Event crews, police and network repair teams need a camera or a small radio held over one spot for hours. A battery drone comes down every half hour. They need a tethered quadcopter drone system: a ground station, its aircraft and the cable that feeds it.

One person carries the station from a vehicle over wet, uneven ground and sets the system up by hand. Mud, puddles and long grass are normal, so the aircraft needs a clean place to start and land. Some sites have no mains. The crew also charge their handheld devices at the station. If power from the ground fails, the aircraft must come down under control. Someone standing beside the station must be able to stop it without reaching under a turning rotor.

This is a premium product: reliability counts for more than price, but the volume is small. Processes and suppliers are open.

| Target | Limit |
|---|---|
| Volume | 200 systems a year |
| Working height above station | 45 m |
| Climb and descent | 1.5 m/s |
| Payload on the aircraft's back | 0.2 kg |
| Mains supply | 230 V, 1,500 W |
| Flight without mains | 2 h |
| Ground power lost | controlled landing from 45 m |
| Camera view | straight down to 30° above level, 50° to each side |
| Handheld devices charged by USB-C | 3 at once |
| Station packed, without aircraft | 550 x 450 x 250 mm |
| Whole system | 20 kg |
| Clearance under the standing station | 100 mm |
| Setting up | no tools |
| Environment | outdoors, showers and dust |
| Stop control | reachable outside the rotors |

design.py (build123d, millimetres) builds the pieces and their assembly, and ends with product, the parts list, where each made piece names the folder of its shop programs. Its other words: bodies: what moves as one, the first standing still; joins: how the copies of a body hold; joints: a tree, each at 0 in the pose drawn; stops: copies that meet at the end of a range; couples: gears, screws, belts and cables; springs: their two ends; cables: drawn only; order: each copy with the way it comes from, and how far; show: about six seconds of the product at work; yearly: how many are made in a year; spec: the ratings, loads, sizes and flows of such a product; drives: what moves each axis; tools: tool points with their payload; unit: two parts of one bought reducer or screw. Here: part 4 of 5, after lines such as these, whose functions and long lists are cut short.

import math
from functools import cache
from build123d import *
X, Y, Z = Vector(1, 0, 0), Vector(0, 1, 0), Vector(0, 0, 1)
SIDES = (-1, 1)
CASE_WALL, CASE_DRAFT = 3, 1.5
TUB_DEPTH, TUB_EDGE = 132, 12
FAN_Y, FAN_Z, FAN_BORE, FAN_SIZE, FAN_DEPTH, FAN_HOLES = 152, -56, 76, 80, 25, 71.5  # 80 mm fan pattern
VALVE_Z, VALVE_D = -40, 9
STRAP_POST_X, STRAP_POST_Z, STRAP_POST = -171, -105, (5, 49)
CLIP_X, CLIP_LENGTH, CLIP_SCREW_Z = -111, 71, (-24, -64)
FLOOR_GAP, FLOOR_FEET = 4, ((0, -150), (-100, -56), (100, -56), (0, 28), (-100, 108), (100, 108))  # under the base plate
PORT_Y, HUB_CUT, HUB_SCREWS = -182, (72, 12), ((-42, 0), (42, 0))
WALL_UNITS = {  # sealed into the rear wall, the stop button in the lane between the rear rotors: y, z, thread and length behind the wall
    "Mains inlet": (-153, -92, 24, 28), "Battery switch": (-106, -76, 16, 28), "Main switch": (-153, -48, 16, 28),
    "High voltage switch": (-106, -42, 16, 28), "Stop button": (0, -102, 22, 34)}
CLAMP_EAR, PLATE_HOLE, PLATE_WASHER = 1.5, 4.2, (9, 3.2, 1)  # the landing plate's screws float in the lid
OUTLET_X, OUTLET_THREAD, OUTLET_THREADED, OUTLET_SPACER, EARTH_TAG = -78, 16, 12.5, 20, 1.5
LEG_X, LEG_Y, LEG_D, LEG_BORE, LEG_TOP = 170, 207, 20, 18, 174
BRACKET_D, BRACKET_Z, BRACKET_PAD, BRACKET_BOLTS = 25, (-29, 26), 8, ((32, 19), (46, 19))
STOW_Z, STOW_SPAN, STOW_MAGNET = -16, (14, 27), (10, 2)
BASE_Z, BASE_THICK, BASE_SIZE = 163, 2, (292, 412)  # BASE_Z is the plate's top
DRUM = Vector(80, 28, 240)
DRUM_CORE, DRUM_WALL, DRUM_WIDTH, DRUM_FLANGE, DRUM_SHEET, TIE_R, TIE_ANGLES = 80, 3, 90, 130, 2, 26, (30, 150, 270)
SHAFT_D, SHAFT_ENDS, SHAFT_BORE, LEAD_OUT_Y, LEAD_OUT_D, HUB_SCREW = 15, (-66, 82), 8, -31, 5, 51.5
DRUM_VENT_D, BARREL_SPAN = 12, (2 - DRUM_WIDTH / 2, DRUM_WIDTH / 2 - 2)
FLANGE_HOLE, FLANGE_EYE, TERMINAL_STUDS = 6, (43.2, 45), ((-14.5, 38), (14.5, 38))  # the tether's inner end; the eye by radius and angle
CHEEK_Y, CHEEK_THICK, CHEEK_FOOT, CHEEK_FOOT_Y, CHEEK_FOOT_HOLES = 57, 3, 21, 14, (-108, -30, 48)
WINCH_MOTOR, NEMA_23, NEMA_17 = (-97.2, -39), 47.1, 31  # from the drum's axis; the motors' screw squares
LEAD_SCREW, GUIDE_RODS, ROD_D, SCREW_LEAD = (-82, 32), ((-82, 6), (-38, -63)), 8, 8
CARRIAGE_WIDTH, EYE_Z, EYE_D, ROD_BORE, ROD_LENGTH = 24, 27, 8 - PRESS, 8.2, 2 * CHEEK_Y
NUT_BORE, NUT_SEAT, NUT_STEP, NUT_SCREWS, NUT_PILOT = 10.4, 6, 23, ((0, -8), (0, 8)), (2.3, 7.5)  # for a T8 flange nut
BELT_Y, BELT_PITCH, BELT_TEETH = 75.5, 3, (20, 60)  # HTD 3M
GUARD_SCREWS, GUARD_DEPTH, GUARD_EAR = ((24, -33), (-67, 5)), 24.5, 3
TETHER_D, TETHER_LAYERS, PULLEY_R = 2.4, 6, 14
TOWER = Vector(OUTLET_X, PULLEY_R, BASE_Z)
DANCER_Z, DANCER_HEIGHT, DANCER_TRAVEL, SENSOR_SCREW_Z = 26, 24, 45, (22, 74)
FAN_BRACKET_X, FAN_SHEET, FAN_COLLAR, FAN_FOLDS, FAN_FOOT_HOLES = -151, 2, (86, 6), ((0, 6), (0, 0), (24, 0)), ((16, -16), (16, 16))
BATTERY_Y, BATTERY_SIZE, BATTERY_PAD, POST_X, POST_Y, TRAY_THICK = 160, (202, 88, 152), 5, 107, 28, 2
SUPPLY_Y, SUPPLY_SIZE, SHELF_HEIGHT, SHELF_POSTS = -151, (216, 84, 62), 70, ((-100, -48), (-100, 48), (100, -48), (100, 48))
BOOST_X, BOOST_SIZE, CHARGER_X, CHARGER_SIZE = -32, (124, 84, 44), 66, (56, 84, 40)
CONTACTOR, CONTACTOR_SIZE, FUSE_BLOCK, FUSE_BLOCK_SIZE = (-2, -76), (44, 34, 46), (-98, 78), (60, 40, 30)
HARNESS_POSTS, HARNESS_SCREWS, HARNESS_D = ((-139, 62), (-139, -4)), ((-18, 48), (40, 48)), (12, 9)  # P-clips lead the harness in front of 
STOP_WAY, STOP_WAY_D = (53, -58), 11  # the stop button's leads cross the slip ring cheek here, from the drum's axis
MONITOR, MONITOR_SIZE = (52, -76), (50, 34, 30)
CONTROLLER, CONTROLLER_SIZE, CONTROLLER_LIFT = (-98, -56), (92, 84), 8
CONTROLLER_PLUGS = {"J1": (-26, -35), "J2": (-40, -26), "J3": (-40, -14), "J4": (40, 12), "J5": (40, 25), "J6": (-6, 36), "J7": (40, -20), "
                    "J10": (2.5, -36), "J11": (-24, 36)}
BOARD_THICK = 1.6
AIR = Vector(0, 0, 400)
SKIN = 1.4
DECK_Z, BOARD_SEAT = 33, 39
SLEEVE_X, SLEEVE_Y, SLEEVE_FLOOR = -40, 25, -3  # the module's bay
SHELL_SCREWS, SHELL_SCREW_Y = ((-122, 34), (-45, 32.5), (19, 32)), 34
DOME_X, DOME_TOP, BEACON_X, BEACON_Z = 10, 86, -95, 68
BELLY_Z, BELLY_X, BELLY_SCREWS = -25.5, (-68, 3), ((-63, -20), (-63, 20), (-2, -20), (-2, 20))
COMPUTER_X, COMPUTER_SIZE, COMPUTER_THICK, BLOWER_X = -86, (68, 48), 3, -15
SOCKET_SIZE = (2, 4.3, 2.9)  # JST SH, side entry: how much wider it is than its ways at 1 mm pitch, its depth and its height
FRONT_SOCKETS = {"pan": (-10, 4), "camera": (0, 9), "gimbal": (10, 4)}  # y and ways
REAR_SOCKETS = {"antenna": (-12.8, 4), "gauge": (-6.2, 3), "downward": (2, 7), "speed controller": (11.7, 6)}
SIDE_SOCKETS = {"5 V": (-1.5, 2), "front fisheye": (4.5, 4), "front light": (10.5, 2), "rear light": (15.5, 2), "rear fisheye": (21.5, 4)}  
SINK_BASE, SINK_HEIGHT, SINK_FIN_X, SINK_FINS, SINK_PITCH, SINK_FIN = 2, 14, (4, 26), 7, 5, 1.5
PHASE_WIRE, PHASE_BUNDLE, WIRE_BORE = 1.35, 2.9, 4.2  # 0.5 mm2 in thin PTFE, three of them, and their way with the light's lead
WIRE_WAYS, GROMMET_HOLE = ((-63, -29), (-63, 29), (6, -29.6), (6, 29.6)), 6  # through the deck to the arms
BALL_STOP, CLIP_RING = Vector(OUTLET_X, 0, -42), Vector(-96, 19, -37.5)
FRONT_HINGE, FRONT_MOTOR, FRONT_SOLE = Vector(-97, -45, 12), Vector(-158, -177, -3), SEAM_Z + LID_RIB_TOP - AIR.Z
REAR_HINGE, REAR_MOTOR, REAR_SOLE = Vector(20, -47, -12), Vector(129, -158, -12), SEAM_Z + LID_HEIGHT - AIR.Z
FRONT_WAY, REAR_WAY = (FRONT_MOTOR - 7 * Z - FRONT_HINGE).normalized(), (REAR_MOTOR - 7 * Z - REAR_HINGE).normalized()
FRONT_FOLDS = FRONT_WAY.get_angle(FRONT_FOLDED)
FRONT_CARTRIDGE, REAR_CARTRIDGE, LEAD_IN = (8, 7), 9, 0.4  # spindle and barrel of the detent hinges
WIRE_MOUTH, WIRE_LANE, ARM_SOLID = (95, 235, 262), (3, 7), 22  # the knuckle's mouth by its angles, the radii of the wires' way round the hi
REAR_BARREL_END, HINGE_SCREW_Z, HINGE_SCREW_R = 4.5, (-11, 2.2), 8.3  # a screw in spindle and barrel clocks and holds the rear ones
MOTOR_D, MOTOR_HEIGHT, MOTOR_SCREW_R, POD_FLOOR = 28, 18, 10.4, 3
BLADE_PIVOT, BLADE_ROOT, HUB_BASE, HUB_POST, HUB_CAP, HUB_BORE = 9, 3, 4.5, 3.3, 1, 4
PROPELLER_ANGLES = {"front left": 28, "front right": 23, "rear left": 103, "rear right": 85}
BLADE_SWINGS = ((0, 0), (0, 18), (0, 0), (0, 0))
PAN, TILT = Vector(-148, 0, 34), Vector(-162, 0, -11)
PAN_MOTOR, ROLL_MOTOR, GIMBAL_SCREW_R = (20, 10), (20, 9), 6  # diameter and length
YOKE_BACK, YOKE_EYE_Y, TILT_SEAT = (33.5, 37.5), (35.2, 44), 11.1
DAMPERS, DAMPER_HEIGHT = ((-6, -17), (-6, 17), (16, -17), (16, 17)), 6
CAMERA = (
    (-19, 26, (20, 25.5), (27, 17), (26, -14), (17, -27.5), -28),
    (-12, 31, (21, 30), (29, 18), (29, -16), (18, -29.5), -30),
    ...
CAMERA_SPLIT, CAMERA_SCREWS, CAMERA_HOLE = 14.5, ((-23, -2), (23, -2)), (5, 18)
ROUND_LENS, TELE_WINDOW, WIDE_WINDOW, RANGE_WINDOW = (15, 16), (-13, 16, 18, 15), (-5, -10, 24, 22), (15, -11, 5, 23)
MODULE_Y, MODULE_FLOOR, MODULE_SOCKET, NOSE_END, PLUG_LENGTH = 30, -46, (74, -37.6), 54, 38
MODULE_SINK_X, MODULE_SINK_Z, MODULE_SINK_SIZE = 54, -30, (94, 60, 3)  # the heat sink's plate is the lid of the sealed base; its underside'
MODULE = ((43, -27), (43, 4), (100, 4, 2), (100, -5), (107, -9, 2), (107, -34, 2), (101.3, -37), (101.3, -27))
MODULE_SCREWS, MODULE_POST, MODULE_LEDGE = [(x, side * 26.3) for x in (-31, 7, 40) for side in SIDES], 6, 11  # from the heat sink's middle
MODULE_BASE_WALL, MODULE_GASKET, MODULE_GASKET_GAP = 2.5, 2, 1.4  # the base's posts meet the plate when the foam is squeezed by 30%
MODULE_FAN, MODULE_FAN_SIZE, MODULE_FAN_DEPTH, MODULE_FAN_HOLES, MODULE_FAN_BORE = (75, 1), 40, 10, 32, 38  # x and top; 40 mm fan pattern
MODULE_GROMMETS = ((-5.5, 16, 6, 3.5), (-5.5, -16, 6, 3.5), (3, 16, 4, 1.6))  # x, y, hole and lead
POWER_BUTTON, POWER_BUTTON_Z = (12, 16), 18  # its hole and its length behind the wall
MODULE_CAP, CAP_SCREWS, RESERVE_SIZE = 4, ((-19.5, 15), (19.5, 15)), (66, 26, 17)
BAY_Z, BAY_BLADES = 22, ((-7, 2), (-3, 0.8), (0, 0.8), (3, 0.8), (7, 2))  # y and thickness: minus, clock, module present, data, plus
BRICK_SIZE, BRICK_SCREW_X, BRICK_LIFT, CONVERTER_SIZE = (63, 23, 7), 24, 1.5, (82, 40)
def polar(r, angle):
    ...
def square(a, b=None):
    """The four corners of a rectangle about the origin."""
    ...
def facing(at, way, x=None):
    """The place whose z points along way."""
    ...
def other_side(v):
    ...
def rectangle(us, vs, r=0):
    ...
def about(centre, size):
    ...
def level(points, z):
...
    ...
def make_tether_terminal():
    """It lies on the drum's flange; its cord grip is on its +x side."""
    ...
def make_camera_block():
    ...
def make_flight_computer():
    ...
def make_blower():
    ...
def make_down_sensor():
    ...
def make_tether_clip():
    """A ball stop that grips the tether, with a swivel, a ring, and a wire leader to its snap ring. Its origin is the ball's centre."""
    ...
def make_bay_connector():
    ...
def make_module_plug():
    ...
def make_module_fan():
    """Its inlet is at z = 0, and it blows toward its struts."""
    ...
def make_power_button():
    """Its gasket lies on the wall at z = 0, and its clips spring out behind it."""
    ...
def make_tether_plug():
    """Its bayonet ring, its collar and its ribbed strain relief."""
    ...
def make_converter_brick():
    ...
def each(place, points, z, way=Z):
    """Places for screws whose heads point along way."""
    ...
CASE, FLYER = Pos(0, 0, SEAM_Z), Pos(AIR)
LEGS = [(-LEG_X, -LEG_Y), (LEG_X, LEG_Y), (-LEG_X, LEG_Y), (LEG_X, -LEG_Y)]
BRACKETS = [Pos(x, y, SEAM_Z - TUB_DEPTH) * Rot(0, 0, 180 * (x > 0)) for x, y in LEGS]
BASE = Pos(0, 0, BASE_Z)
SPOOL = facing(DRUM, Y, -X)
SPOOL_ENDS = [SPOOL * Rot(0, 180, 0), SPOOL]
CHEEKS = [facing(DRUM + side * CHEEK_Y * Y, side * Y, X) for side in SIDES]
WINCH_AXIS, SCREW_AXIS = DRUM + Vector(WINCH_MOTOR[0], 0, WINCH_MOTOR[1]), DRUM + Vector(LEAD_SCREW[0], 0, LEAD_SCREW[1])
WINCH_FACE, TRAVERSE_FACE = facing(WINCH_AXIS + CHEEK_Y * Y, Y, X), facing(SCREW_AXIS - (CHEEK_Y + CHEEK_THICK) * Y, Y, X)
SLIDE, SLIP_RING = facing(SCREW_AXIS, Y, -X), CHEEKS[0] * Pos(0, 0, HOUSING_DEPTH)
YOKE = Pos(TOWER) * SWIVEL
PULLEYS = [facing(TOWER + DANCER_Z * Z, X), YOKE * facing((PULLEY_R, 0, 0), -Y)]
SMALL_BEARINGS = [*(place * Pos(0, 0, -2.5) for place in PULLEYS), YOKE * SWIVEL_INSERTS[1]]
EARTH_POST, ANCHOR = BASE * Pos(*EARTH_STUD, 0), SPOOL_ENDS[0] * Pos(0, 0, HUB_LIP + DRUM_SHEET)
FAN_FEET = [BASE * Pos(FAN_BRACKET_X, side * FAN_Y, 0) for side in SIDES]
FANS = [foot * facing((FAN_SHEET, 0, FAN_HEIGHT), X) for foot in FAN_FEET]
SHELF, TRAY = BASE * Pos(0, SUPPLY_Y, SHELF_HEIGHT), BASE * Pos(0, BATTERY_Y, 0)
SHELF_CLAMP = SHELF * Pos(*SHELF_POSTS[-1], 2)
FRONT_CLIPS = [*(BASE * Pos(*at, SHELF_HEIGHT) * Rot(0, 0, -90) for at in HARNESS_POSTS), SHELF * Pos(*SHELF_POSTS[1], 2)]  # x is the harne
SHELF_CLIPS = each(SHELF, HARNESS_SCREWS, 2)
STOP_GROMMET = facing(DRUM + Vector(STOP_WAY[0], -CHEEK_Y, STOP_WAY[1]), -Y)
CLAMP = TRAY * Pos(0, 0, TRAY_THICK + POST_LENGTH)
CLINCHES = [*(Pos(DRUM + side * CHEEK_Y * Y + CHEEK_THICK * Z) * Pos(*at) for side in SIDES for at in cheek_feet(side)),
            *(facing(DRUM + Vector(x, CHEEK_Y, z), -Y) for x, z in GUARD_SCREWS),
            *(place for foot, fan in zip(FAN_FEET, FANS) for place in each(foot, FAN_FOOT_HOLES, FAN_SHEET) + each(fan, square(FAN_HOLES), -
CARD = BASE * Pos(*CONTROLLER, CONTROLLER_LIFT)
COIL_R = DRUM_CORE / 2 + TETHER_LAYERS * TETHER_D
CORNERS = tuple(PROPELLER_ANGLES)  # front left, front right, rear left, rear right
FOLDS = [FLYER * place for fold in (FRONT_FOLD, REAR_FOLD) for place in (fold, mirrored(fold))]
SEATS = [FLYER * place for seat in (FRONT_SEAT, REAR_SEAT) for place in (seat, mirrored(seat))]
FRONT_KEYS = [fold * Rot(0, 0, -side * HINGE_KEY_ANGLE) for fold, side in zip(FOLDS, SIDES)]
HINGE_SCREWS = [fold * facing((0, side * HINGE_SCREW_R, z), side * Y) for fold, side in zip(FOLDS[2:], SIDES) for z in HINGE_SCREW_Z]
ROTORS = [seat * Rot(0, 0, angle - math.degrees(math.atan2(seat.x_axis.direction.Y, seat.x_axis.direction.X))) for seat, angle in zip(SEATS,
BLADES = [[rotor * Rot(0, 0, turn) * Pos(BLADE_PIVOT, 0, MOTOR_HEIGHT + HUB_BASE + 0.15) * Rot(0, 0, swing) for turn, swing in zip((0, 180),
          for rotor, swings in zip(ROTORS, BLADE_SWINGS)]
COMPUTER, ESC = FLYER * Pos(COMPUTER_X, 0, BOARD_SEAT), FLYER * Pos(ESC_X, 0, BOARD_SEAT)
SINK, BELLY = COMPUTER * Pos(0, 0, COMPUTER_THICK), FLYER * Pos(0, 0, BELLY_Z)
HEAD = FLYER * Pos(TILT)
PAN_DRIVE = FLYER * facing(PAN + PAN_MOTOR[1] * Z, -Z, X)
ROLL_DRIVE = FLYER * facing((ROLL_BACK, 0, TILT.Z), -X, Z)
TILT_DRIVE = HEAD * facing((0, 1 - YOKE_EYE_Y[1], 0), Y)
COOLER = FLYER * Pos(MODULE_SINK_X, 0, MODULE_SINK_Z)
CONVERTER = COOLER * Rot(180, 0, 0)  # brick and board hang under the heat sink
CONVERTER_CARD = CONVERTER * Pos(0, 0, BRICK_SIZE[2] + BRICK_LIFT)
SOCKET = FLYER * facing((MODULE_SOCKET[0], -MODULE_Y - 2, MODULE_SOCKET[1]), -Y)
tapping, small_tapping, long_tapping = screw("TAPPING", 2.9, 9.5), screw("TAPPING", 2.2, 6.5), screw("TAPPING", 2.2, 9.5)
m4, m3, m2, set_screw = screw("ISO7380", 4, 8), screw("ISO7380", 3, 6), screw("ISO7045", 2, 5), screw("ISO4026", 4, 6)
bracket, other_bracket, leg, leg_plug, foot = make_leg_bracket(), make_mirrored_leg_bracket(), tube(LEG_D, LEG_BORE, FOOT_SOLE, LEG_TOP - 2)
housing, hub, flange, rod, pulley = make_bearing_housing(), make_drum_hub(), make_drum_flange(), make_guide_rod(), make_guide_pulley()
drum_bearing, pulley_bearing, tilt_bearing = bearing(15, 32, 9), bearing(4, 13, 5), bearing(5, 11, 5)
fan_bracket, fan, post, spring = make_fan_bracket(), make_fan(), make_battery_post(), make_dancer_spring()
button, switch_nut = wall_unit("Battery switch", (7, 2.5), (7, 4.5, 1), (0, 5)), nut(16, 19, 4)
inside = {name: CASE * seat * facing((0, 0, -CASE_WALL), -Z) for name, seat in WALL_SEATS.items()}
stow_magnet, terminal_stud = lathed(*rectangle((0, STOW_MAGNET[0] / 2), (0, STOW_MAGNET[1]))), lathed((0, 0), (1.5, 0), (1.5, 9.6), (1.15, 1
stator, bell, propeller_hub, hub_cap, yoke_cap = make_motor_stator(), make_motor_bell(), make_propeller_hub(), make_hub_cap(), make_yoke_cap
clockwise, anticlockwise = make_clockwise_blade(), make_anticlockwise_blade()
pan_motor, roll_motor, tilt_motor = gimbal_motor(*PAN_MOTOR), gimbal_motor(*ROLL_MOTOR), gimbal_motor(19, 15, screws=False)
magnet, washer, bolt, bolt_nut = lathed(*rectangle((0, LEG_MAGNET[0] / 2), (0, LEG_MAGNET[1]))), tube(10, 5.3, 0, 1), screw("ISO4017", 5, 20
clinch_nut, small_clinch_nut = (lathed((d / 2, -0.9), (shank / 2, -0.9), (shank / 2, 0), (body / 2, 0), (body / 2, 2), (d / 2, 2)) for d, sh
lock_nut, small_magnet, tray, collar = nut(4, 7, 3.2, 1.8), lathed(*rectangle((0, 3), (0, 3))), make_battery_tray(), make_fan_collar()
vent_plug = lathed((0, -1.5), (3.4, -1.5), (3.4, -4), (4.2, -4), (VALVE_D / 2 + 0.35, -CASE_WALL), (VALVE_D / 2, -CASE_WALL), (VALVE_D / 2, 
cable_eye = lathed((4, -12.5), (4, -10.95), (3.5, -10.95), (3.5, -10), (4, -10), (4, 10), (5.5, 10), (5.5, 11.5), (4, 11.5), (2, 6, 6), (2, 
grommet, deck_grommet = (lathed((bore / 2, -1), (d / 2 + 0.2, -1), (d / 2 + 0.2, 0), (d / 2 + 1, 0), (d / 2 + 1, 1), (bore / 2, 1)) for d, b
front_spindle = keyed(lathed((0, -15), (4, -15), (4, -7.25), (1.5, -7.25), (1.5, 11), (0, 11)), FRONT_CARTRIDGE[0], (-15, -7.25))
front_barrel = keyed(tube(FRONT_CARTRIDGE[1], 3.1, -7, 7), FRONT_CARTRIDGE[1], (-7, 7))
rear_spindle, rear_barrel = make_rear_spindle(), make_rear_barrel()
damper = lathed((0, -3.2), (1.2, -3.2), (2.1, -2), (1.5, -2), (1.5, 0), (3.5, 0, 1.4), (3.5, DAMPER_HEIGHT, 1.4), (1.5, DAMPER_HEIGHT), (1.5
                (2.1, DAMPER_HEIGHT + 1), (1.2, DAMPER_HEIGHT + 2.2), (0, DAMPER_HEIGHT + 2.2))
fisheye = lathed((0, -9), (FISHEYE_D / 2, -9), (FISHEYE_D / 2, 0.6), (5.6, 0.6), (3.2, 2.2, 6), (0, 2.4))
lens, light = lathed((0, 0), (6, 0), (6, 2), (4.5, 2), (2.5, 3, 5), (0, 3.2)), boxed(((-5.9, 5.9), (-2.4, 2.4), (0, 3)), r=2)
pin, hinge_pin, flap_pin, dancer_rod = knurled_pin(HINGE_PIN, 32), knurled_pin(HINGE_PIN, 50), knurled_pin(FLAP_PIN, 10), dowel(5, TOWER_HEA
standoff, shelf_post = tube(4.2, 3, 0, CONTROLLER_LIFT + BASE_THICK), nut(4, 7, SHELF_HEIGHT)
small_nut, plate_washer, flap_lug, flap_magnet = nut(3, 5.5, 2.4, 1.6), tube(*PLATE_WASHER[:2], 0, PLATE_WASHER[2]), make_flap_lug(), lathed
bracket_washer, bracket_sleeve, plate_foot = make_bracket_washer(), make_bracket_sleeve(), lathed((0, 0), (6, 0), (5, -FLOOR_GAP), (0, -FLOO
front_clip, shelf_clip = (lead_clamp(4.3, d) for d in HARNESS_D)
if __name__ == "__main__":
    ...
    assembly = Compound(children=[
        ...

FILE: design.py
        CASE * FRONT_WALL * facing((CASE_WALL, 0, VALVE_Z), X) * vent_plug,  # Vent plug-1
        CASE * END_WALL * Pos(CLIP_X, 0, 0) * make_clip(),  # Clip-1
        *[CASE * END_WALL * facing((CLIP_X, CASE_WALL, z), Y) * tapping for z in CLIP_SCREW_Z],  # Clip screw
        CASE * WALL_SEATS["Mains inlet"] * wall_unit("Mains inlet", (12, 2.5), (12, 6), (14, 6), (14, 17, 2), (0, 17)),  # Mains inlet-1
        CASE * WALL_SEATS["Main switch"] * wall_unit("Main switch", (7, 2.5), (6, 8), (3, 12, 2), (3, 20, 2.5), (0, 20)),  # Main switch-1
        CASE * WALL_SEATS["Battery switch"] * button,  # Battery switch-1
        CASE * WALL_SEATS["High voltage switch"] * button,  # High voltage switch-1
        CASE * WALL_SEATS["Stop button"] * wall_unit("Stop button", (12, 2.5), (12, 12), (9, 12), (9, 18), (20, 18), (20, 25, 3), (11, 29, 20), (0, 29)),  # Stop button-1
        inside["Mains inlet"] * nut(24, 28, 5),  # Inlet nut-1
        *[inside[name] * switch_nut for name in ("Battery switch", "Main switch", "High voltage switch")],  # Switch nut
        inside["Stop button"] * nut(22, 26, 5),  # Stop button nut-1
        *[place * bracket for place in BRACKETS[:2]],  # Leg bracket
        *[place * other_bracket for place in BRACKETS[2:]],  # Mirrored leg bracket
        *[place * bracket_sleeve for place in each(CASE, LEG_BOLTS, CASE_WALL - TUB_DEPTH)],  # Bracket sleeve
        *[place * Pos(BRACKET_WASHER_AT[0], way * BRACKET_WASHER_AT[1], -BRACKET_PAD) * bracket_washer for place, way in zip(BRACKETS, (1, 1, -1, -1))],  # Bracket washer
        *[place * screw("ISO7380", 5, 20) for place in each(CASE, LEG_BOLTS, -TUB_DEPTH - BRACKET_PAD, -Z)],  # Bracket bolt, thread lock
        *[Pos(x, y, LEG_TOP) * magnet for x, y in LEGS],  # Leg magnet
        *[place * facing((0, way * STOW_SPAN[0], STOW_Z), -way * Y) * stow_magnet for place, way in zip(BRACKETS, (1, 1, -1, -1))],  # Stow magnet
        *[Pos(x, y, 0) * leg for x, y in LEGS],  # Leg
        *[Pos(x, y, LEG_TOP - 2) * leg_plug for x, y in LEGS],  # Leg plug
        *[Pos(x, y, 0) * foot for x, y in LEGS],  # Foot
        BASE * make_base_plate(),  # Base plate-1
        *[place * plate_foot for place in each(BASE, FLOOR_FEET, -BASE_THICK)],  # Plate foot
        *[place * clinch_nut for place in each(BASE, LEG_BOLTS, 0)],  # Clinch nut
        *[place * standoff for place in each(BASE * Pos(*CONTROLLER, 0), CONTROLLER_SCREWS, -BASE_THICK)],  # Standoff
        *[place * m4 for name, points in BASE_SCREWS.items() if name != "battery posts" for place in each(BASE, points, -BASE_THICK, -Z)],  # Base screw, thread lock
        *[place * screw("ISO7380", 4, 12) for place in each(BASE, BASE_SCREWS["battery posts"], -BASE_THICK, -Z)],  # Post screw, thread lock
        EARTH_POST * Pos(0, 0, -BASE_THICK) * lathed((0, 0), (2, 0), (2, 9.5), (1.55, 10), (0, 10)),  # Earth stud-1
        EARTH_POST * earth_tag(8, 4.3, 0.8),  # Earth lug-1
        EARTH_POST * Pos(0, 0, 0.8) * lock_nut,  # Earth nut-1
        *[place * small_clinch_nut for place in CLINCHES],  # Small clinch nut
        Pos(DRUM - CHEEK_Y * Y) * make_slip_ring_cheek(),  # Slip ring cheek-1
        STOP_GROMMET * tube(STOP_WAY_D + 0.4, 8.4, -1, CHEEK_THICK + 1),  # Cheek grommet-1
        Pos(DRUM + CHEEK_Y * Y) * make_drive_cheek(),  # Drive cheek-1
        *[place * housing for place in CHEEKS],  # Bearing housing
        *[place * m4 for cheek in CHEEKS for place in each(cheek, HOUSING_SCREWS, 0, -Z)],  # Housing screw, thread lock
        *[place * drum_bearing[0] for place in CHEEKS],  # Drum bearing inner ring
        *[place * drum_bearing[1] for place in CHEEKS],  # Drum bearing outer ring
        SPOOL * make_drum_shaft(),  # Drum shaft-1
        *[place * hub for place in SPOOL_ENDS],  # Drum hub
        *[place * facing((0, SHAFT_D / 2 + 6, HUB_SCREW), Y) * set_screw for place in SPOOL_ENDS],  # Hub set screw, thread lock
        SPOOL * make_drum_barrel(),  # Drum barrel-1
        *[place * Pos(0, 0, HUB_LIP) * flange for place in SPOOL_ENDS],  # Drum flange
        ANCHOR * Pos(*polar(*FLANGE_EYE)) * tube(FLANGE_HOLE + 0.4, TETHER_D, -DRUM_SHEET, 1),  # Flange grommet-1
        ANCHOR * Pos(0, TIE_R) * tube(DRUM_VENT_D + 0.4, 6, -DRUM_SHEET - 6, 0),  # Hub grommet-1
        *[place * terminal_stud for place in each(ANCHOR, TERMINAL_STUDS, -DRUM_SHEET)],  # Terminal stud
        ANCHOR * make_tether_terminal(),  # Tether terminal-1
        *[place * small_nut for place in each(ANCHOR, TERMINAL_STUDS, 2)],  # Terminal nut
        *[place * screw("ISO4762", 4, 100) for place in each(SPOOL, TIES, -HUB_LIP - DRUM_SHEET, -Z)],  # Tie screw
        *[place * lock_nut for place in each(SPOOL, TIES, HUB_LIP + DRUM_SHEET)],  # Tie nut
        SPOOL * tube(2 * COIL_R, DRUM_CORE, *about(0, DRUM_WIDTH - 0.4)),  # Tether coil-1
        SLIP_RING * make_slip_ring_housing(),  # Slip ring housing-1
        SLIP_RING * tube(SHAFT_BORE - 0.05, 4, -12, 7.5),  # Slip ring rotor-1
        *[place * screw("ISO7380", 3, 8) for place in each(SLIP_RING, SLIP_RING_SCREWS, 3)],  # Slip ring screw, thread lock
        WINCH_FACE * flange_motor(57, 76, NEMA_23, 4, 8, 38.1, 8),  # Winch motor-1
        WINCH_FACE * lathed(*rectangle((0, 4), (-19, 25))),  # Winch motor shaft-1
        *[place * m4 for place in each(WINCH_FACE, square(NEMA_23), CHEEK_THICK)],  # Winch motor screw, thread lock
        facing(WINCH_AXIS + BELT_Y * Y, Y, -X) * timing_pulley(BELT_TEETH[0], 8, 7, -9.5),  # Motor pulley-1
        facing(WINCH_AXIS + (BELT_Y - 9.5) * Y + 10 * Z, Z) * set_screw,  # Pulley set screw, thread lock-1
        SPOOL * Pos(0, 0, BELT_Y) * timing_pulley(BELT_TEETH[1], SHAFT_D, 0, 0),  # Drum pulley-1
        SPOOL * facing((0, SHAFT_D / 2 + 6, BELT_Y), Y) * set_screw,  # Pulley set screw, thread lock-2
        Pos(DRUM + BELT_Y * Y) * make_belt(),  # Belt-1
        Pos(DRUM + (CHEEK_Y + CHEEK_THICK) * Y) * make_belt_guard(),  # Belt guard-1
        *[facing(DRUM + Vector(x, CHEEK_Y + CHEEK_THICK + GUARD_EAR, z), Y) * m4 for x, z in GUARD_SCREWS],  # Guard screw, thread lock
        *[facing(DRUM + Vector(x, -CHEEK_Y, z), Y) * rod for x, z in GUIDE_RODS],  # Guide rod
        *[facing(DRUM + Vector(x, side * (CHEEK_Y + CHEEK_THICK), z), side * Y) * screw("ISO7380", 4, 10) for side in SIDES for x, z in GUIDE_RODS],  # Rod screw, thread lock
        TRAVERSE_FACE * flange_motor(42, 44, NEMA_17, 3, 4.5, 22, 12),  # Traverse motor-1
        TRAVERSE_FACE * tube(12, 8.05, -19, 1.5),  # Traverse motor shaft-1
        *[place * m3 for place in each(TRAVERSE_FACE, square(NEMA_17), CHEEK_THICK)],  # Traverse motor screw, thread lock
        TRAVERSE_FACE * Pos(0, 0, -15) * dowel(8, 2 * CHEEK_Y + 17),  # Lead screw-1
        SLIDE * Pos(0, 0, NUT_SEAT) * make_lead_nut(),  # Lead nut-1
        *[place * tapping for place in each(SLIDE, NUT_SCREWS, NUT_SEAT + 3.5)],  # Nut screw
        SLIDE * make_carriage(),  # Carriage-1
        SLIDE * facing((0, EYE_Z, 0), -X) * cable_eye,  # Cable eye-1
        SLIDE * facing((10, EYE_Z, 0), X, -Z) * make_eye_clip(),  # Eye clip-1
        Pos(TOWER) * make_dancer_tower(),  # Dancer tower-1
        *[place * dancer_rod for place in each(Pos(TOWER), DANCER_RODS, 4)],  # Dancer rod
        *[place * spring for place in each(Pos(TOWER), DANCER_RODS, DANCER_Z + DANCER_HEIGHT / 2)],  # Dancer spring
        Pos(TOWER + DANCER_Z * Z) * make_dancer_slider(),  # Dancer slider-1
        YOKE * make_swivel_yoke(),  # Swivel yoke-1
        *[place * tube(5, 4, -6, 0) for place in (*(Pos(TOWER) * place for place in TOWER_INSERTS), *SMALL_BEARINGS)],  # Threaded insert
        facing(TOWER + Vector(-24, 0, DANCER_Z), X) * small_magnet,  # Dancer magnet-1
        facing(TOWER - 30 * X, X) * boxed(((-5, 5), (18, 78), (0, 2)), drilled=[(0, z) for z in SENSOR_SCREW_Z], d=2.4),  # Dancer sensor-1
        *[facing(TOWER + Vector(-28, 0, z), X) * small_tapping for z in SENSOR_SCREW_Z],  # Sensor screw
        *[place * pulley for place in PULLEYS],  # Guide pulley
        *[place * pulley_bearing[0] for place in SMALL_BEARINGS],  # Pulley bearing inner ring
        *[place * pulley_bearing[1] for place in SMALL_BEARINGS],  # Pulley bearing outer ring
        *[place * Pos(0, 0, 5) * screw("ISO4762", 4, 12) for place in SMALL_BEARINGS],  # Pulley screw, thread lock
        *[place * fan_bracket for place in FAN_FEET],  # Fan bracket
        *[place * fan for place in (FANS[0], FANS[1] * facing((0, 0, FAN_DEPTH), -Z))],  # Fan
        *[place * screw("ISO7380", 4, 30) for seat in FANS for place in each(seat, square(FAN_HOLES), FAN_DEPTH)],  # Fan screw, thread lock
        *[place * Pos(0, 0, -FAN_SHEET - FAN_COLLAR[1]) * collar for place in FANS],  # Fan collar
        BASE * Pos(0, SUPPLY_Y, 0) * cased_unit(SUPPLY_SIZE, SUPPLY_SCREWS, 8),  # Mains supply-1
        *[place * shelf_post for place in each(BASE, BASE_SCREWS["shelf"] + BASE_SCREWS["harness posts"], 0)],  # Shelf post
        SHELF * make_shelf(),  # Shelf-1
        SHELF * Pos(BOOST_X, 0, 2) * cased_unit(BOOST_SIZE, BOOST_SCREWS, 8),  # Boost converter-1
        SHELF * Pos(CHARGER_X, 0, 2) * cased_unit(CHARGER_SIZE, CHARGER_SCREWS),  # Charger-1
        *[place * m4 for place in each(SHELF, SHELF_SCREWS, 0, -Z) + each(SHELF, SHELF_POSTS[::2], 2)],  # Shelf screw, thread lock
        SHELF_CLAMP * Rot(180, 0, 0) * lead_clamp(4.3),  # Shelf clamp-1
        *[place * Rot(180, 0, 0) * front_clip for place in FRONT_CLIPS],  # Harness clip
        *[place * Rot(180, 0, 0) * shelf_clip for place in SHELF_CLIPS],  # Shelf clip
        *[place * Pos(0, 0, CLAMP_EAR) * screw("ISO7380", 4, 10) for place in (SHELF_CLAMP, *FRONT_CLIPS, *SHELF_CLIPS)],  # Shelf clamp screw, thread lock
        *[place * lock_nut for place in each(SHELF, HARNESS_SCREWS, 0, -Z)],  # Clip nut
        BASE * Pos(*CONTACTOR, 0) * cased_unit(CONTACTOR_SIZE, CONTACTOR_SCREWS),  # Contactor-1
        BASE * Pos(*MONITOR, 0) * cased_unit(MONITOR_SIZE, CONTACTOR_SCREWS),  # Tether monitor-1

        BASE * Pos(*FUSE_BLOCK, 0) * cased_unit(FUSE_BLOCK_SIZE, FUSE_BLOCK_SCREWS),  # Fuse block-1
        CARD * make_controller_board(),  # Controller board-1
        *[place * m3 for place in each(CARD, CONTROLLER_SCREWS, BOARD_THICK)],  # Controller screw
        *[place * tray for place in (TRAY, CLAMP * facing((0, 0, TRAY_THICK), -Z))],  # Battery tray
        TRAY * Pos(0, 0, TRAY_THICK) * make_battery_pad(),  # Battery pad-1
        TRAY * Pos(0, 0, TRAY_THICK + BATTERY_PAD) * make_battery(),  # Battery-1
        *[place * post for place in each(TRAY, POSTS, TRAY_THICK)],  # Battery post
        CLAMP * Pos(0, 0, -3) * make_clamp_pad(),  # Clamp pad-1
        *[place * screw("ISO7380", 4, 10) for place in each(CLAMP, POSTS, TRAY_THICK)],  # Clamp screw, thread lock
        FLYER * make_chassis(),  # Chassis-1
        FLYER * make_top_shell(),  # Top shell-1
        *[FLYER * facing((x, side * SHELL_SCREW_Y, z), side * Y) * small_tapping for side in SIDES for x, z in SHELL_SCREWS],  # Shell screw
        *[FLYER * seat * fisheye for seat in FISHEYE_SEATS],  # Fisheye camera
        FLYER * Pos(BEACON_X, 0, BEACON_Z) * lathed((0, -6), (7, -6), (7, 1.5, 1), (0, 1.8)),  # Beacon-1
        FLYER * Pos(DOME_X, 0, DOME_TOP - 2.4) * lathed((0, 0), (14, 0), (15, -24), (18, -24), (18, -26), (0, -26)),  # Positioning antenna-1
        BELLY * make_belly_cover(),  # Belly cover-1
        BELLY * Pos(0, 0, -3.6) * make_down_sensor(),  # Downward sensor-1
        *[place * small_tapping for place in each(BELLY, BELLY_SCREWS, -1.6, -Z)],  # Belly screw
        COMPUTER * make_flight_computer(),  # Flight computer-1
        SINK * make_heat_sink(),  # Heat sink-1
        *[place * long_tapping for place in each(SINK, COMPUTER_SCREWS, SINK_BASE)],  # Computer screw
        SINK * Pos(0, 0, SINK_BASE) * make_blower(),  # Blower-1
        *[place * screw("ISO7045", 2, 4) for place in each(SINK, BLOWER_SCREWS, SINK_BASE + 2)],  # Blower screw, thread lock
        ESC * make_speed_controller_board(),  # Speed controller board-1
        *[place * small_tapping for place in each(ESC, ESC_SCREWS, BOARD_THICK)],  # Board screw
        FLYER * facing((SLEEVE_X, 0, BAY_Z), X) * make_bay_connector(),  # Bay connector-1
        FLYER * Pos(FRONT_HINGE) * make_front_left_arm(),  # Front left arm-1
        FLYER * Pos(other_side(FRONT_HINGE)) * make_front_right_arm(),  # Front right arm-1
        FLYER * Pos(REAR_HINGE) * make_rear_left_arm(),  # Rear left arm-1
        FLYER * Pos(other_side(REAR_HINGE)) * make_rear_right_arm(),  # Rear right arm-1
        *[place * front_spindle for place in FRONT_KEYS],  # Front hinge spindle
        *[place * front_barrel for place in FRONT_KEYS],  # Front hinge barrel
        *[place * rear_spindle for place in FOLDS[2:]],  # Rear hinge spindle
        *[place * rear_barrel for place in FOLDS[2:]],  # Rear hinge barrel
        *[place * screw("ISO7045", 2, 6) for place in HINGE_SCREWS],  # Hinge screw, thread lock
        *[seat * facing((12, 0, -7), X) * light for seat in SEATS],  # Arm light
        *[seat * stator for seat in SEATS],  # Motor stator
        *[place * screw("ISO4762", 2, 6) for seat in SEATS for place in each(seat, MOTOR_SCREWS, -POD_FLOOR, -Z)],  # Motor screw, thread lock
        *[rotor * bell for rotor in ROTORS],  # Motor bell
        *[rotor * Pos(0, 0, MOTOR_HEIGHT) * propeller_hub for rotor in ROTORS],  # Propeller hub
        *[place * clockwise for place in BLADES[0] + BLADES[3]],  # Clockwise blade
        *[place * anticlockwise for place in BLADES[1] + BLADES[2]],  # Anticlockwise blade
        *[rotor * Pos(0, 0, MOTOR_HEIGHT + HUB_BASE + HUB_POST) * hub_cap for rotor in ROTORS],  # Hub cap
        *[place * screw("ISO7045", 2, 12) for rotor in ROTORS for place in each(rotor, HUB_POSTS, MOTOR_HEIGHT + HUB_BASE + HUB_POST + HUB_CAP)],  # Propeller screw, thread lock
        *[place * damper for place in each(FLYER * Pos(PAN), DAMPERS, PAN_MOTOR[1] - DAMPER_HEIGHT)],  # Gimbal damper
        FLYER * Pos(PAN + PAN_MOTOR[1] * Z) * make_damper_plate(),  # Damper plate-1
        FLYER * Pos(PAN + (PAN_MOTOR[1] + 1) * Z) * grommet,  # Grommet-1
        *[place * deck_grommet for place in each(FLYER, WIRE_WAYS, DECK_Z + SKIN)],  # Deck grommet
        PAN_DRIVE * pan_motor[0],  # Pan stator-1
        PAN_DRIVE * pan_motor[1],  # Pan rotor-1
        FLYER * Pos(PAN) * make_pan_arm(),  # Pan arm-1
        ROLL_DRIVE * roll_motor[0],  # Roll stator-1
        ROLL_DRIVE * roll_motor[1],  # Roll rotor-1
        HEAD * make_roll_yoke(),  # Roll yoke-1
        *[place * m2 for place in each(PAN_DRIVE, GIMBAL_SCREWS, -1, -Z) + each(PAN_DRIVE, GIMBAL_SCREWS, PAN_MOTOR[1] + 2)],  # Gimbal screw, thread lock
        *[place * m2 for place in each(ROLL_DRIVE, GIMBAL_SCREWS, -2, -Z) + each(ROLL_DRIVE * Rot(0, 0, 90), GIMBAL_SCREWS, ROLL_MOTOR[1] + 2)],  # Gimbal screw, thread lock
        TILT_DRIVE * tilt_motor[0],  # Tilt stator-1
        TILT_DRIVE * tilt_motor[1],  # Tilt rotor-1
        HEAD * facing((0, YOKE_EYE_Y[0] + 0.8, 0), Y) * tilt_bearing[0],  # Tilt bearing inner ring-1
        HEAD * facing((0, YOKE_EYE_Y[0] + 0.8, 0), Y) * tilt_bearing[1],  # Tilt bearing outer ring-1
        HEAD * facing((0, YOKE_EYE_Y[0] - 7.2, 0), Y) * make_tilt_pivot(),  # Tilt pivot-1
        *[HEAD * facing((0, side * (YOKE_EYE_Y[1] - 1), 0), side * Y) * yoke_cap for side in SIDES],  # Yoke cap
        HEAD * make_camera_front(),  # Camera front-1
        HEAD * make_camera_block(),  # Camera block-1
        *[HEAD * facing((CAMERA[0][0] + 4, *spec[:2]), -X) * lens for spec in (ROUND_LENS, TELE_WINDOW, WIDE_WINDOW)],  # Camera lens
        HEAD * make_camera_back(),  # Camera back-1
        *[HEAD * facing((CAMERA_SPLIT + 1.6, y, z), X) * small_tapping for y, z in CAMERA_SCREWS],  # Camera screw
        FLYER * make_module_shell(),  # Module shell-1
        FLYER * Pos(RESERVE_AT) * boxed((about(0, RESERVE_SIZE[0]), about(0, RESERVE_SIZE[1]), (0, RESERVE_SIZE[2])), r=2),  # Reserve battery-1
        FLYER * Pos(RESERVE_AT + RESERVE_SIZE[2] * Z) * make_reserve_pad(),  # Reserve pad-1
        FLYER * facing((NOSE_END, 0, POWER_BUTTON_Z), X) * make_power_button(),  # Power button-1
        FLYER * facing((MODULE_FAN[0], 0, MODULE_FAN[1]), -Z) * make_module_fan(),  # Module fan-1
        *[place * screw("ISO10642", 3, 8) for place in each(FLYER, MODULE_FAN_SCREWS, MODULE[1][1])],  # Module fan screw, thread lock
        *[place * tube(4, 3, -6, 0) for place in each(FLYER, SHELL_INSERTS, SINK_TOP, -Z)],  # Module insert
        FLYER * make_module_cap(),  # Module cap-1
        *[FLYER * facing((SLEEVE_X + 2, y, z), -X) * long_tapping for y, z in CAP_SCREWS],  # Cap screw
        FLYER * facing((SLEEVE_X, 0, BAY_Z), X) * make_module_plug(),  # Module plug-1
        SOCKET * lathed((2, -8), (5, -8), (5, 0), (7, 0), (7, 2), (5.5, 2), (5.5, 9), (2, 9)),  # Tether socket-1
        SOCKET * facing((0, 0, -2 - MODULE_BASE_WALL), -Z) * nut(10, 12, 2.5),  # Socket nut-1
        COOLER * make_module_heat_sink(),  # Module heat sink-1
        *[COOLER * Pos(x, y) * tube(d + 0.4, lead, -1, MODULE_SINK_SIZE[2] + 1) for x, y, d, lead in MODULE_GROMMETS[:2]],  # Module grommet
        *[COOLER * Pos(x, y) * tube(d + 0.4, lead, -1, MODULE_SINK_SIZE[2] + 1) for x, y, d, lead in MODULE_GROMMETS[2:]],  # Fan lead grommet
        COOLER * make_module_gasket(),  # Module gasket-1
        COOLER * make_module_base(),  # Module base-1
        *[place * screw("ISO4762", 3, 20) for place in each(COOLER, MODULE_SCREWS[:2], MODULE_FLOOR - MODULE_SINK_Z, -Z)],  # Front module screw, thread lock
        *[place * screw("ISO4762", 3, 25) for place in each(COOLER, MODULE_SCREWS[2:], MODULE_FLOOR - MODULE_SINK_Z, -Z)],  # Module screw, thread lock
        CONVERTER * make_converter_brick(),  # Converter brick-1
        *[COOLER * Pos(side * BRICK_SCREW_X, 0, MODULE_SINK_SIZE[2]) * screw("ISO7380", 3, 8) for side in SIDES],  # Brick screw, thread lock
        CONVERTER_CARD * make_converter_board(),  # Converter board-1
        SOCKET * make_tether_plug(),  # Tether plug-1
        FLYER * Pos(BALL_STOP) * make_tether_clip(),  # Tether clip-1
    ])


# ---------------------------------------------------------------- product

BLACK, GREY, SLATE, METAL, EARTH = "#1d1d1f plastic", "#a6a8ad paint", "#58595c paint", "aluminium", "#8fb52a rubber"
UNIT_THREADS = {  # the tapped holes of motors and hinges: points, z, way, diameter, depth
    "Winch motor": (square(NEMA_23), 0, -Z, 4, 8), "Traverse motor": (square(NEMA_17), 0, -Z, 3, 4.5),
    "Motor stator": (MOTOR_SCREWS, 0, Z, 2, 3.4), "Motor bell": (HUB_POSTS, MOTOR_HEIGHT, -Z, 2, 4),
    **{f"Rear hinge {part}": ([(0, -REAR_CARTRIDGE / 2)], z, Y, 2, REAR_CARTRIDGE) for part, z in zip(("spindle", "barrel"), HINGE_SCREW_Z)},
    "Pan stator": (GIMBAL_SCREWS, 0, Z, 2, 4.8), "Pan rotor": (GIMBAL_SCREWS, PAN_MOTOR[1], -Z, 2, 4),
    "Roll stator": (GIMBAL_SCREWS, 0, Z, 2, 4.3), "Roll rotor": ([p[::-1] for p in GIMBAL_SCREWS], ROLL_MOTOR[1], -Z, 2, 4)}

LOCKED = {  # screws that turn or shake are set with medium thread lock
    "Strap screw", "Bracket bolt", "Base screw", "Post screw", "Clamp screw", "Shelf screw", "Fan screw", "Housing screw", "Rod screw", "Winch motor screw", "Traverse motor screw",
    "Guard screw", "Slip ring screw", "Hub set screw", "Pulley set screw", "Pulley screw", "Motor screw", "Propeller screw", "Gimbal screw", "Blower screw", "Brick screw",
    "Shelf clamp screw", "Hinge screw", "Module screw", "Front module screw", "Module fan screw"}


def in_full(name):
    return f"{name}, thread lock" if name in LOCKED else name


def made(name, material, finish, **more):
    return {name: {"folder": name.lower().replace(" ", "_"), "material": material, "finish": finish, **more}}


def bought(what, *names, finish=None, grams=None, **more):
    """One catalogue part under each of these names; for a unit, the grams of each of its parts."""
    return {in_full(name): {"bought": what, **({"finish": finish} if finish else {}), **({"grams": grams[k]} if grams else {}),
                   **({"threads": tapped(*UNIT_THREADS[name])} if name in UNIT_THREADS else {}), **more} for k, name in enumerate(names)}


def thread(start, way, d, depth, male=False, pitch=None):
    return {"male": male, "d": d, "pitch": pitch or {2: 0.4, 3: 0.5, 4: 0.7}[d], "from": list(start), "to": list(Vector(start) + way * depth)}


def tapped(points, z, way, d, depth):
    return [thread(p, way, d, depth) for p in level(points, z)]


def barrel_thread(d):
    return [thread((0, 0, -12), Z, d, 12, True, 1)]


def panel_nut(name, d, height):
    return bought(f"panel nut M{d} x 1, serrated", name, finish="brass", grams=[d / 4], threads=[thread((0, 0, 0), Z, d, height, pitch=1)])


def copies(name, *numbers):
    """Name-1 to Name-n for one number n, or the copies from the first number to the second."""
    return [f"{in_full(name)}-{k}" for k in range(numbers[0] if len(numbers) > 1 else 1, numbers[-1] + 1)]


def ones(*names):
    return [f"{in_full(name)}-1" for name in names]


def put(names, way=None, travel=30, **more):
    return {"put": [names] if isinstance(names, str) else names, **({"from": list(way), "travel": travel} if way else {}), **more}


def singly(names, ways, travel=30):
    return [put(name, way, travel) for name, way in zip(names, ways)]


def group(name, *steps):
    return {"group": name, "steps": list(steps)}


def guide_pulley(k, way):
    return group(f"pulley {k}", put(f"Guide pulley-{k}"), put([f"Pulley bearing inner ring-{k}", f"Pulley bearing outer ring-{k}"], way))


def hinge(name, on, place, way=None, **more):
    at, axis = (place.position, place.z_axis.direction) if way is None else (place, way)
    return {"name": name, "type": "hinge", "on": on, "moves": name, "at": list(at), "axis": list(axis), **more}


def slide(name, on, at, way, **more):
    return {**hinge(name, on, at, way, **more), "type": "slide"}


def cable(d, finish, *runs):
    """Runs are (body, point, point, ...); the cable passes smoothly through all points."""
    stops = [(run[0], Vector(p)) for run in runs for p in run[1:]]
    steps = [(b[1] - a[1]) / (b[1] - a[1]).length ** 2 for a, b in zip(stops, stops[1:])]
    ways = [steps[0], *(a + b for a, b in zip(steps, steps[1:])), steps[-1]]
    return {"d": d, "finish": finish, "through": [[body, [round(v, 2) for v in p], [round(v, 3) for v in way.normalized()]] for (body, p), way in zip(stops, ways)]}


def on(place, *points):
    return [(place * Pos(*p)).position for p in points]


def plug(ref):
    """Where a lead leaves its plug on the controller board."""
    return on(CARD, (*CONTROLLER_PLUGS[ref], 9), (*CONTROLLER_PLUGS[ref], 22))


def clipped(clips, d, lane):
    """A lead's way through P-clips, in its own place in the bundle."""
    y, z = clamp_eye(d)
    return [p for clip in clips for p in on(clip, *((x, lane[0] - y, lane[1] - z) for x in (-6, 6)))]


def harness(lane, *shelf_lanes):
    """In front of the winch, and on along the shelf."""
    return clipped(FRONT_CLIPS, HARNESS_D[0], lane) + [p for clip, lane in zip(SHELF_CLIPS, shelf_lanes) for p in clipped([clip], HARNESS_D[1], lane)]


def past_cheek(lane):
    """Toward the stop button, through the slip ring cheek's grommet."""
    return on(STOP_GROMMET, (*lane, 9), (*lane, -6))


def socket(name, side=0):
    """Where a lead leaves its plug on the flight computer, in the aircraft's frame."""
    (length, width), z = COMPUTER_SIZE, BOARD_SEAT + 1.2 + SOCKET_SIZE[2] / 2
    if side:
        return Vector(COMPUTER_X + SIDE_SOCKETS[name][0], side * width / 2, z)
    return Vector(COMPUTER_X + (-length if name in FRONT_SOCKETS else length) / 2, (FRONT_SOCKETS | REAR_SOCKETS)[name][0], z)


def terminal(name, y=0, z=0):
    """Where a lead reaches a unit in the rear wall."""
    depth = WALL_UNITS[name][3]
    return on(CASE * WALL_SEATS[name], (y, z, -depth - 8), (y, z, -depth))


ARMS = [f"{corner.capitalize()} arm-1" for corner in CORNERS]
HINGE_PARTS = [[f"{end} hinge {part}-{k}" for part in ("spindle", "barrel")] for end in ("Front", "Rear") for k in (1, 2)]
HINGE_FIXINGS = [[], [], copies("Hinge screw", 1, 2), copies("Hinge screw", 3, 4)]
BLADE_COPIES = [copies("Clockwise blade", 1, 2), copies("Anticlockwise blade", 1, 2), copies("Anticlockwise blade", 3, 4), copies("Clockwise blade", 3, 4)]
HANDS = (-1, 1, 1, -1)
FRONT_ARM_IN = (FRONT_FOLD * Rot(0, 0, 35)).x_axis.direction
FOLD_AXES = [FOLDS[0].z_axis.direction, -FOLDS[1].z_axis.direction, -FOLDS[2].z_axis.direction, FOLDS[3].z_axis.direction]
FOLD_ANGLES = [round(FRONT_FOLDS, 1)] * 2 + [180] * 2
IN_LINE = [round((math.degrees(math.atan2(seat.x_axis.direction.Y, seat.x_axis.direction.X)) - angle) % 180) for seat, angle in zip(SEATS, PROPELLER_ANGLES.values())]
CLINCHED = {"Slip ring cheek-1": (1, 3), "Drive cheek-1": (4, 8), "Fan bracket-1": (9, 14), "Fan bracket-2": (15, 20)}
STRAIGHT = {f"{corner} blade {n}": -swing for corner, swings in zip(CORNERS, BLADE_SWINGS) for n, swing in enumerate(swings, 1) if swing}
BRACKET_COPIES = copies("Leg bracket", 2) + copies("Mirrored leg bracket", 2)
TRAVERSE = CHEEK_Y - CARRIAGE_WIDTH / 2
NUT_OFF, BOLT_OUT = -360 * 16, 45
EYE = SCREW_AXIS + EYE_Z * Z


def arm_wires(k):
    """The phase wires from the speed controller and the light's lead from the flight computer, through hinge and arm."""
    air = lambda *points: [AIR + (other_side(Vector(p)) if k % 2 else Vector(p)) for p in points]
    if k < 2:
        starts, seat = (((-21, -22, 42), (-27, -20, 48.5), (-48, -20, 52), (-59, -28, 46)), (socket("front light", -1), (-74, -29, 42), (-66, -32, 42))), FRONT_SEAT
        inside = ((-63, -29, 38), (-63, -29, 32), (-68, -26, 20), (-82, -21, 13), (-96, -22, 12.5), (-103, -31, 12), *on(FRONT_FOLD, (*polar(7.8, 236), 0), (*polar(5.3, 205), 0)))
        arm = (*on(FRONT_FOLD, *((*polar(5.15, a), 0) for a in (165, 128, 90)), (5, 4.6, 0), (ARM_SOLID + 2, 1, 0)), FRONT_HINGE + FRONT_WAY * 45, FRONT_HINGE + FRONT_WAY * 125)
    else:
        starts, seat = (((11, -22, 42), (9.5, -24, 47), (6.5, -28.5, 46)), (socket("rear light", -1), (-70, -28, 45), (-66, -28, 51), (-47, -24, 54), (-10, -24, 52), (4, -27, 47))), REAR_SEAT
        inside = (*((*WIRE_WAYS[2], z) for z in (41, 25, 2)), (8, -27, -8), (16, -21, -12), *on(REAR_FOLD, (-2, 0, -26), (0, 0, -18), (0, 0, -8)))
        arm = (*on(REAR_FOLD, (0, 0, -1), (1, 0, 2.2), (4.5, 0, 4.3)), REAR_HINGE + REAR_WAY * 20, REAR_HINGE + REAR_WAY * 135)
    return [cable(d, "black rubber", ("flight", *air(*start, *inside)), (f"{CORNERS[k]} fold", *air(*arm, *on(seat, (-7, 0, -6), *end))))
            for d, start, end in zip((PHASE_BUNDLE, 0.8), starts, (((-1, 0, 0),), ((4, 0, -7), (12, 0, -7))))]


product = {
    "name": "Tethered quadcopter drone system",
    "yearly": 200,
    "pieces": {
        **made("Clip", "PA12", BLACK), **made("Flap lug", "PA12", BLACK),
        **made("Port flap", "PA12", "#4a4846 plastic"), **made("Filter ring", "PA12", "#38343a plastic"), **made("Filter pad", "foam", "#4a4c5c foam"),
        **made("Lid plate", "aluminium 5052-H32", "#36383b paint"), **made("Tether wiper", "PTFE", "white plastic"),
        **made("Outlet", "aluminium 6061-T6", "#1b1b1d anodised aluminium", threads=[thread((0, 0, -15), Z, OUTLET_THREAD, OUTLET_THREADED, True, 1.5)]),
        **made("Leg bracket", "PA12", BLACK), **made("Mirrored leg bracket", "PA12", BLACK),
        **made("Bracket sleeve", "aluminium 6061-T6", METAL), **made("Bracket washer", "aluminium 5052-H32", METAL),
        **made("Leg plug", "free-cutting steel 11SMnPb30", "zinc steel"), **made("Foot", "rubber EPDM", "black rubber"),
        **made("Base plate", "aluminium 5052-H32", METAL), **made("Shelf", "aluminium 5052-H32", METAL), **made("Fan bracket", "aluminium 5052-H32", METAL),
        **made("Drive cheek", "aluminium 5052-H32", METAL), **made("Slip ring cheek", "aluminium 5052-H32", METAL), **made("Drum flange", "aluminium 5052-H32", METAL),
        **made("Battery tray", "aluminium 5052-H32", METAL), **made("Battery post", "aluminium 6061-T6", METAL),
        **made("Battery pad", "foam", "black foam"), **made("Clamp pad", "foam", "black foam"), **made("Fan collar", "foam", "black foam"),
        **made("Bearing housing", "aluminium 6061-T6", METAL), **made("Drum hub", "aluminium 6061-T6", METAL), **made("Drum barrel", "aluminium 6061-T6", METAL),
        **made("Drum shaft", "stainless steel 303", "stainless steel"), **made("Guide rod", "stainless steel 303", "stainless steel"),
        **made("Carriage", "acetal (POM)", "white plastic"), **made("Guide pulley", "acetal (POM)", "white plastic"),
        **made("Belt guard", "PA12", "grey plastic"), **made("Dancer tower", "PA12", "grey plastic"), **made("Dancer slider", "PA12", "grey plastic"),
        **made("Swivel yoke", "PA12", "grey plastic"), **made("Dancer spring", "stainless steel 304", "stainless steel"),
        **made("Controller board", "FR4", "green"), **made("Speed controller board", "FR4", "black"), **made("Converter board", "FR4", "green"),
        **made("Chassis", "PA12", GREY), **made("Top shell", "PA12", GREY), **made("Belly cover", "PA12", "#3a3b3d paint"),
        **{name: spec for arm in ARMS for name, spec in made(arm[:-2], "PA12", GREY).items()},
        **made("Clockwise blade", "PA6-GF30", "#77797b plastic"), **made("Anticlockwise blade", "PA6-GF30", "#77797b plastic"),
        **made("Propeller hub", "aluminium 6061-T6", "#47484b anodised aluminium"), **made("Hub cap", "aluminium 5052-H32", "#47484b anodised aluminium"),
        **made("Heat sink", "aluminium 6061-T6", "#1b1b1d anodised aluminium"), **made("Damper plate", "aluminium 5052-H32", METAL),
        **made("Pan arm", "PA12", "#2e2f31 paint"), **made("Roll yoke", "PA12", SLATE), **made("Yoke cap", "PA12", SLATE), **made("Tilt pivot", "stainless steel 303", "stainless steel"),
        **made("Camera front", "PA12", SLATE), **made("Camera back", "PA12", SLATE),
        **made("Module shell", "PA12", BLACK), **made("Module heat sink", "aluminium 6061-T6", "#1b1b1d anodised aluminium"), **made("Module cap", "PA12", BLACK),
        **made("Module base", "PA12", "#1d1d1f paint"), **made("Module gasket", "foam", "black foam"), **made("Reserve pad", "foam", "black foam"),

        **bought("hard case type 5000, its tub, with openings cut to drawing", "Tub", finish=BLACK, material="PP", grams=[1055]),
        **bought("hard case type 5000, its lid, with openings cut to drawing", "Lid", finish=BLACK, material="PP", grams=[715]),
        **bought("hard case type 5000, its folding handle", "Handle", finish="#2b2b2d plastic", material="PP", grams=[95]),
        **bought("TAPPING 2.9x9.5", "Filter screw", "Clip screw", "Nut screw"),
        **bought("ISO4762 M3x20", "Front module screw", finish="blackened steel"), **bought("ISO4762 M3x25", "Module screw", finish="blackened steel"), **bought("INSERT M3x6", "Module insert"),
        **bought("sealing button head screw M3 x 8, with an O-ring under its head", "Brick screw", finish="stainless steel", grams=[0.6], threads=[thread((0, 0, 0), -Z, 3, 8, True)]),
        **bought("TAPPING 2.2x6.5", "Sensor screw", "Shell screw", "Belly screw", "Board screw", "Camera screw", finish="blackened steel"),
        **bought("TAPPING 2.2x9.5", "Computer screw", "Cap screw", "Lug screw", finish="blackened steel"),
        **bought("ISO7380 M4x8", "Base screw", "Housing screw", "Winch motor screw", "Strap screw", "Shelf screw", "Guard screw"),
        **bought("ISO7380 M4x10", "Rod screw", "Clamp screw", "Shelf clamp screw"),
        **bought("ISO7380 M4x12", "Post screw"), **bought("ISO7380 M4x30", "Fan screw"), **bought("ISO7380 M5x20", "Bracket bolt"),
        **bought("ISO7380 M3x12", "Plate screw", finish="blackened steel"), **bought("ISO10642 M3x8", "USB screw", "Module fan screw", finish="blackened steel"),
        **bought("ISO7380 M3x6", "Controller screw", "Traverse motor screw"), **bought("ISO7380 M3x8", "Slip ring screw", finish="blackened steel"),
        **bought("ISO4762 M4x100", "Tie screw"), **bought("ISO4762 M4x12", "Pulley screw"), **bought("ISO4762 M2x6", "Motor screw"),
        **bought("ISO7045 M2x4", "Blower screw"), **bought("ISO7045 M2x5", "Gimbal screw"), **bought("ISO7045 M2x6", "Hinge screw"), **bought("ISO7045 M2x12", "Propeller screw"),
        **bought("ISO4026 M4x6", "Hub set screw", "Pulley set screw"), **bought("ISO10511 M4", "Earth nut", "Tie nut", "Clip nut"), **bought("ISO4035 M16x1.5", "Outlet nut"),
        **bought("ISO4017 M5x20", "Lid bolt"), **bought("ISO7089 M5", "Lid washer"), **bought("ISO7040 M5", "Lid nut"), **bought("DIN6799 7", "Eye clip"),
        **bought("CLINCH M5", "Clinch nut"), **bought("CLINCH M4", "Small clinch nut"), **bought("STUD M4x10", "Earth stud"),
        **bought("STUD M3x10", "Terminal stud"), **bought("ISO10511 M3", "Terminal nut", "Plate nut"), **bought("STANDOFF M3x10", "Standoff"), **bought("INSERT M4x6", "Threaded insert"),
        **bought("knurled pin 4 x 50, stainless", "Hinge pin", finish="stainless steel", grams=[5]), **bought("knurled pin 4 x 32, stainless", "Handle pin", finish="stainless steel", grams=[3]),
        **bought("knurled pin 3 x 10, stainless", "Flap pin", finish="stainless steel", grams=[0.5]),
        **bought("binding post 5 x 49, M4, stainless", "Strap post", finish="stainless steel", grams=[7], threads=tapped([(0, 0)], STRAP_POST[1], -Z, 4, 12)),
        **bought("spacer 16 x 20 x 3, stainless", "Outlet spacer", finish="stainless steel", grams=[3]), **bought("earth tag M16, tinned brass", "Earth tag", finish="brass", grams=[5]),
        **bought("hardened shaft 5 x 116", "Dancer rod", finish="steel", grams=[18]),
        **bought("MAGNET 14x6", "Leg magnet"), **bought("MAGNET 6x3", "Dancer magnet"), **bought("MAGNET 6x2", "Flap magnet"), **bought("MAGNET 10x2", "Stow magnet"),
        **bought("FOOT 12x4", "Plate foot"), **bought("bonded sealing washer 3.2 x 9 x 1, stainless", "Plate washer", finish="stainless steel", grams=[0.3]),

        **bought("BEARING 6002", "Drum bearing inner ring", "Drum bearing outer ring"), **bought("BEARING 624", "Pulley bearing inner ring", "Pulley bearing outer ring"),
        **bought("BEARING 685", "Tilt bearing inner ring", "Tilt bearing outer ring"),
        **bought("EPDM sponge gasket 6 x 6, joined to a ring", "Lid gasket", finish="black rubber", material="foam", grams=[22]),
        **bought("membrane vent plug 9, snap-in", "Vent plug", finish="black plastic", grams=[1]),
        **bought("woven carbon tube 20 x 1, 168 long", "Leg", finish="#2f2f2e plastic", material="carbon fibre", grams=[16]),
        **bought("hexagon spacer M4 x 70, brass", "Shelf post", finish="brass", grams=[18], threads=tapped([(0, 0)], 0, Z, 4, SHELF_HEIGHT)),
        **bought("nylon P-clip cable clamp 5 mm", "Lead clamp", finish="black plastic", material="PA6", grams=[0.6]),
        **bought("nylon P-clip cable clamp 5 mm, for M4", "Shelf clamp", finish="black plastic", material="PA6", grams=[0.6]),
        **bought("nylon P-clip cable clamp 12 mm, for M4", "Harness clip", finish="black plastic", material="PA6", grams=[1]),
        **bought("nylon P-clip cable clamp 9 mm, for M4", "Shelf clip", finish="black plastic", material="PA6", grams=[0.8]),
        **bought("silicone sleeve grommet 11 x 8.4 x 5", "Cheek grommet", finish="black rubber", material="silicone", grams=[0.3]),
        **bought("silicone sealing grommet 6 x 3.5 x 5", "Module grommet", finish="black rubber", material="silicone", grams=[0.1]),
        **bought("silicone sealing grommet 4 x 1.6 x 5", "Fan lead grommet", finish="black rubber", material="silicone", grams=[0.1]),
        **bought("silicone grommet 5 x 3", "Grommet", finish="black rubber", material="silicone", grams=[0.1]),
        **bought("silicone grommet 6 x 4.2", "Deck grommet", finish="black rubber", material="silicone", grams=[0.1]),
        **bought("silicone sleeve grommet 6 x 2.4 x 3", "Flange grommet", finish="black rubber", material="silicone", grams=[0.1]),
        **bought("silicone sleeve grommet 12 x 6 x 8", "Hub grommet", finish="black rubber", material="silicone", grams=[0.8]),
        **bought("flat snap ring without lugs for a bore of 10, stainless", "Wiper ring", finish="stainless steel", grams=[0.2], flexible=True),
        **bought("covered screw terminal, 2 poles, 600 V 10 A, with cord grip", "Tether terminal", finish="orange plastic", grams=[6]),
        **bought("ring terminal M4", "Earth lug", finish="brass", grams=[0.4]),
        **bought("sealed mains inlet 250 V 16 A, IP67, locking, with gasket and cap", "Mains inlet", finish="black plastic", grams=[28], threads=barrel_thread(24)),
        **bought("circuit breaker switch 250 V 10 A, two poles, IP67, with boot", "Main switch", finish="black plastic", grams=[22], threads=barrel_thread(16)),
        **bought("latching push button 16 mm, IP67", "Battery switch", "High voltage switch", finish="stainless steel", grams=[14, 14], threads=barrel_thread(16)),
        **bought("emergency stop button 22 mm, IP67, two break contacts, 60 V DC 10 A", "Stop button", finish="red plastic", grams=[45], threads=barrel_thread(22)),
        **panel_nut("Inlet nut", 24, 5), **panel_nut("Switch nut", 16, 4), **panel_nut("Stop button nut", 22, 5),
        **bought("sealed USB outlet module 48 V, IP67, with gasket: four USB-C 100 W, one USB-A 18 W", "USB outlet", finish="black plastic", grams=[60],
                 threads=tapped(HUB_SCREWS, 0, -Z, 3, 7)),
        **bought("isolated mains supply 230 V to 400 V DC, 1500 W, with its own fan", "Mains supply", finish=METAL, grams=[1250], threads=tapped(SUPPLY_SCREWS, 0, Z, 4, 8)),
        **bought("isolated boost converter 48 V to 400 V DC, 1500 W, with output diode", "Boost converter", finish="#1b1b1d anodised aluminium", grams=[620], threads=tapped(BOOST_SCREWS, 0, Z, 4, 8)),
        **bought("charger 230 V to 54.6 V, 200 W", "Charger", finish=METAL, grams=[240], threads=tapped(CHARGER_SCREWS, 0, Z, 4, 8)),
        **bought("contactor 450 V DC 10 A, two poles, coil 12 V, with fuse and discharge resistor", "Contactor", finish="black plastic", grams=[110],
                 threads=tapped(CONTACTOR_SCREWS, 0, Z, 4, 8)),
        **bought("insulation monitor 400 V DC, with voltage and current sensing, fault contact and isolated I2C", "Tether monitor", finish="grey plastic", grams=[50],
                 threads=tapped(CONTACTOR_SCREWS, 0, Z, 4, 8)),
        **bought("fuse block 58 V for four blade fuses: 7.5, 7.5, 5 and 2 A", "Fuse block", finish="black plastic", grams=[55], threads=tapped(FUSE_BLOCK_SCREWS, 0, Z, 4, 8)),
        **bought("lithium-ion battery 48 V 24 Ah, with protection board and its switch input, 40 A fuse and thermistor", "Battery", finish="#2458a8 plastic", grams=[6500]),
        **bought("fan 80 x 25, 12 V 3 W", "Fan", finish="black plastic", grams=[80]),
        **bought("tether cord 2.4 mm, two cores, 600 V, 55 m", "Tether coil", finish="black rubber", material="rubber", grams=[460]),
        **bought("capsule slip ring, 2 x 5 A, 600 V", "Slip ring housing", "Slip ring rotor", finish="black plastic", grams=[34, 6]),
        **bought("NEMA 23 brushless servo motor 48 V 100 W, 0.32 N m, with encoder and driver", "Winch motor", "Winch motor shaft", finish="blackened steel", grams=[633, 17]),
        **bought("NEMA 17 hollow-shaft stepper motor 1.2 A, 0.3 N m, with encoder", "Traverse motor", "Traverse motor shaft", finish="blackened steel", grams=[260, 10]),
        **bought("lead screw T8 x 8 with brass flange nut", "Lead screw", "Lead nut", finish="stainless steel", grams=[42, 12]),
        **bought("timing pulley HTD 3M, 20 teeth", "Motor pulley", finish=METAL, grams=[11], threads=[thread((0, 4, -9.5), Y, 4, 5)]),
        **bought("timing pulley HTD 3M, 60 teeth", "Drum pulley", finish=METAL, grams=[72], threads=[thread((0, SHAFT_D / 2, 0), Y, 4, 19)]),
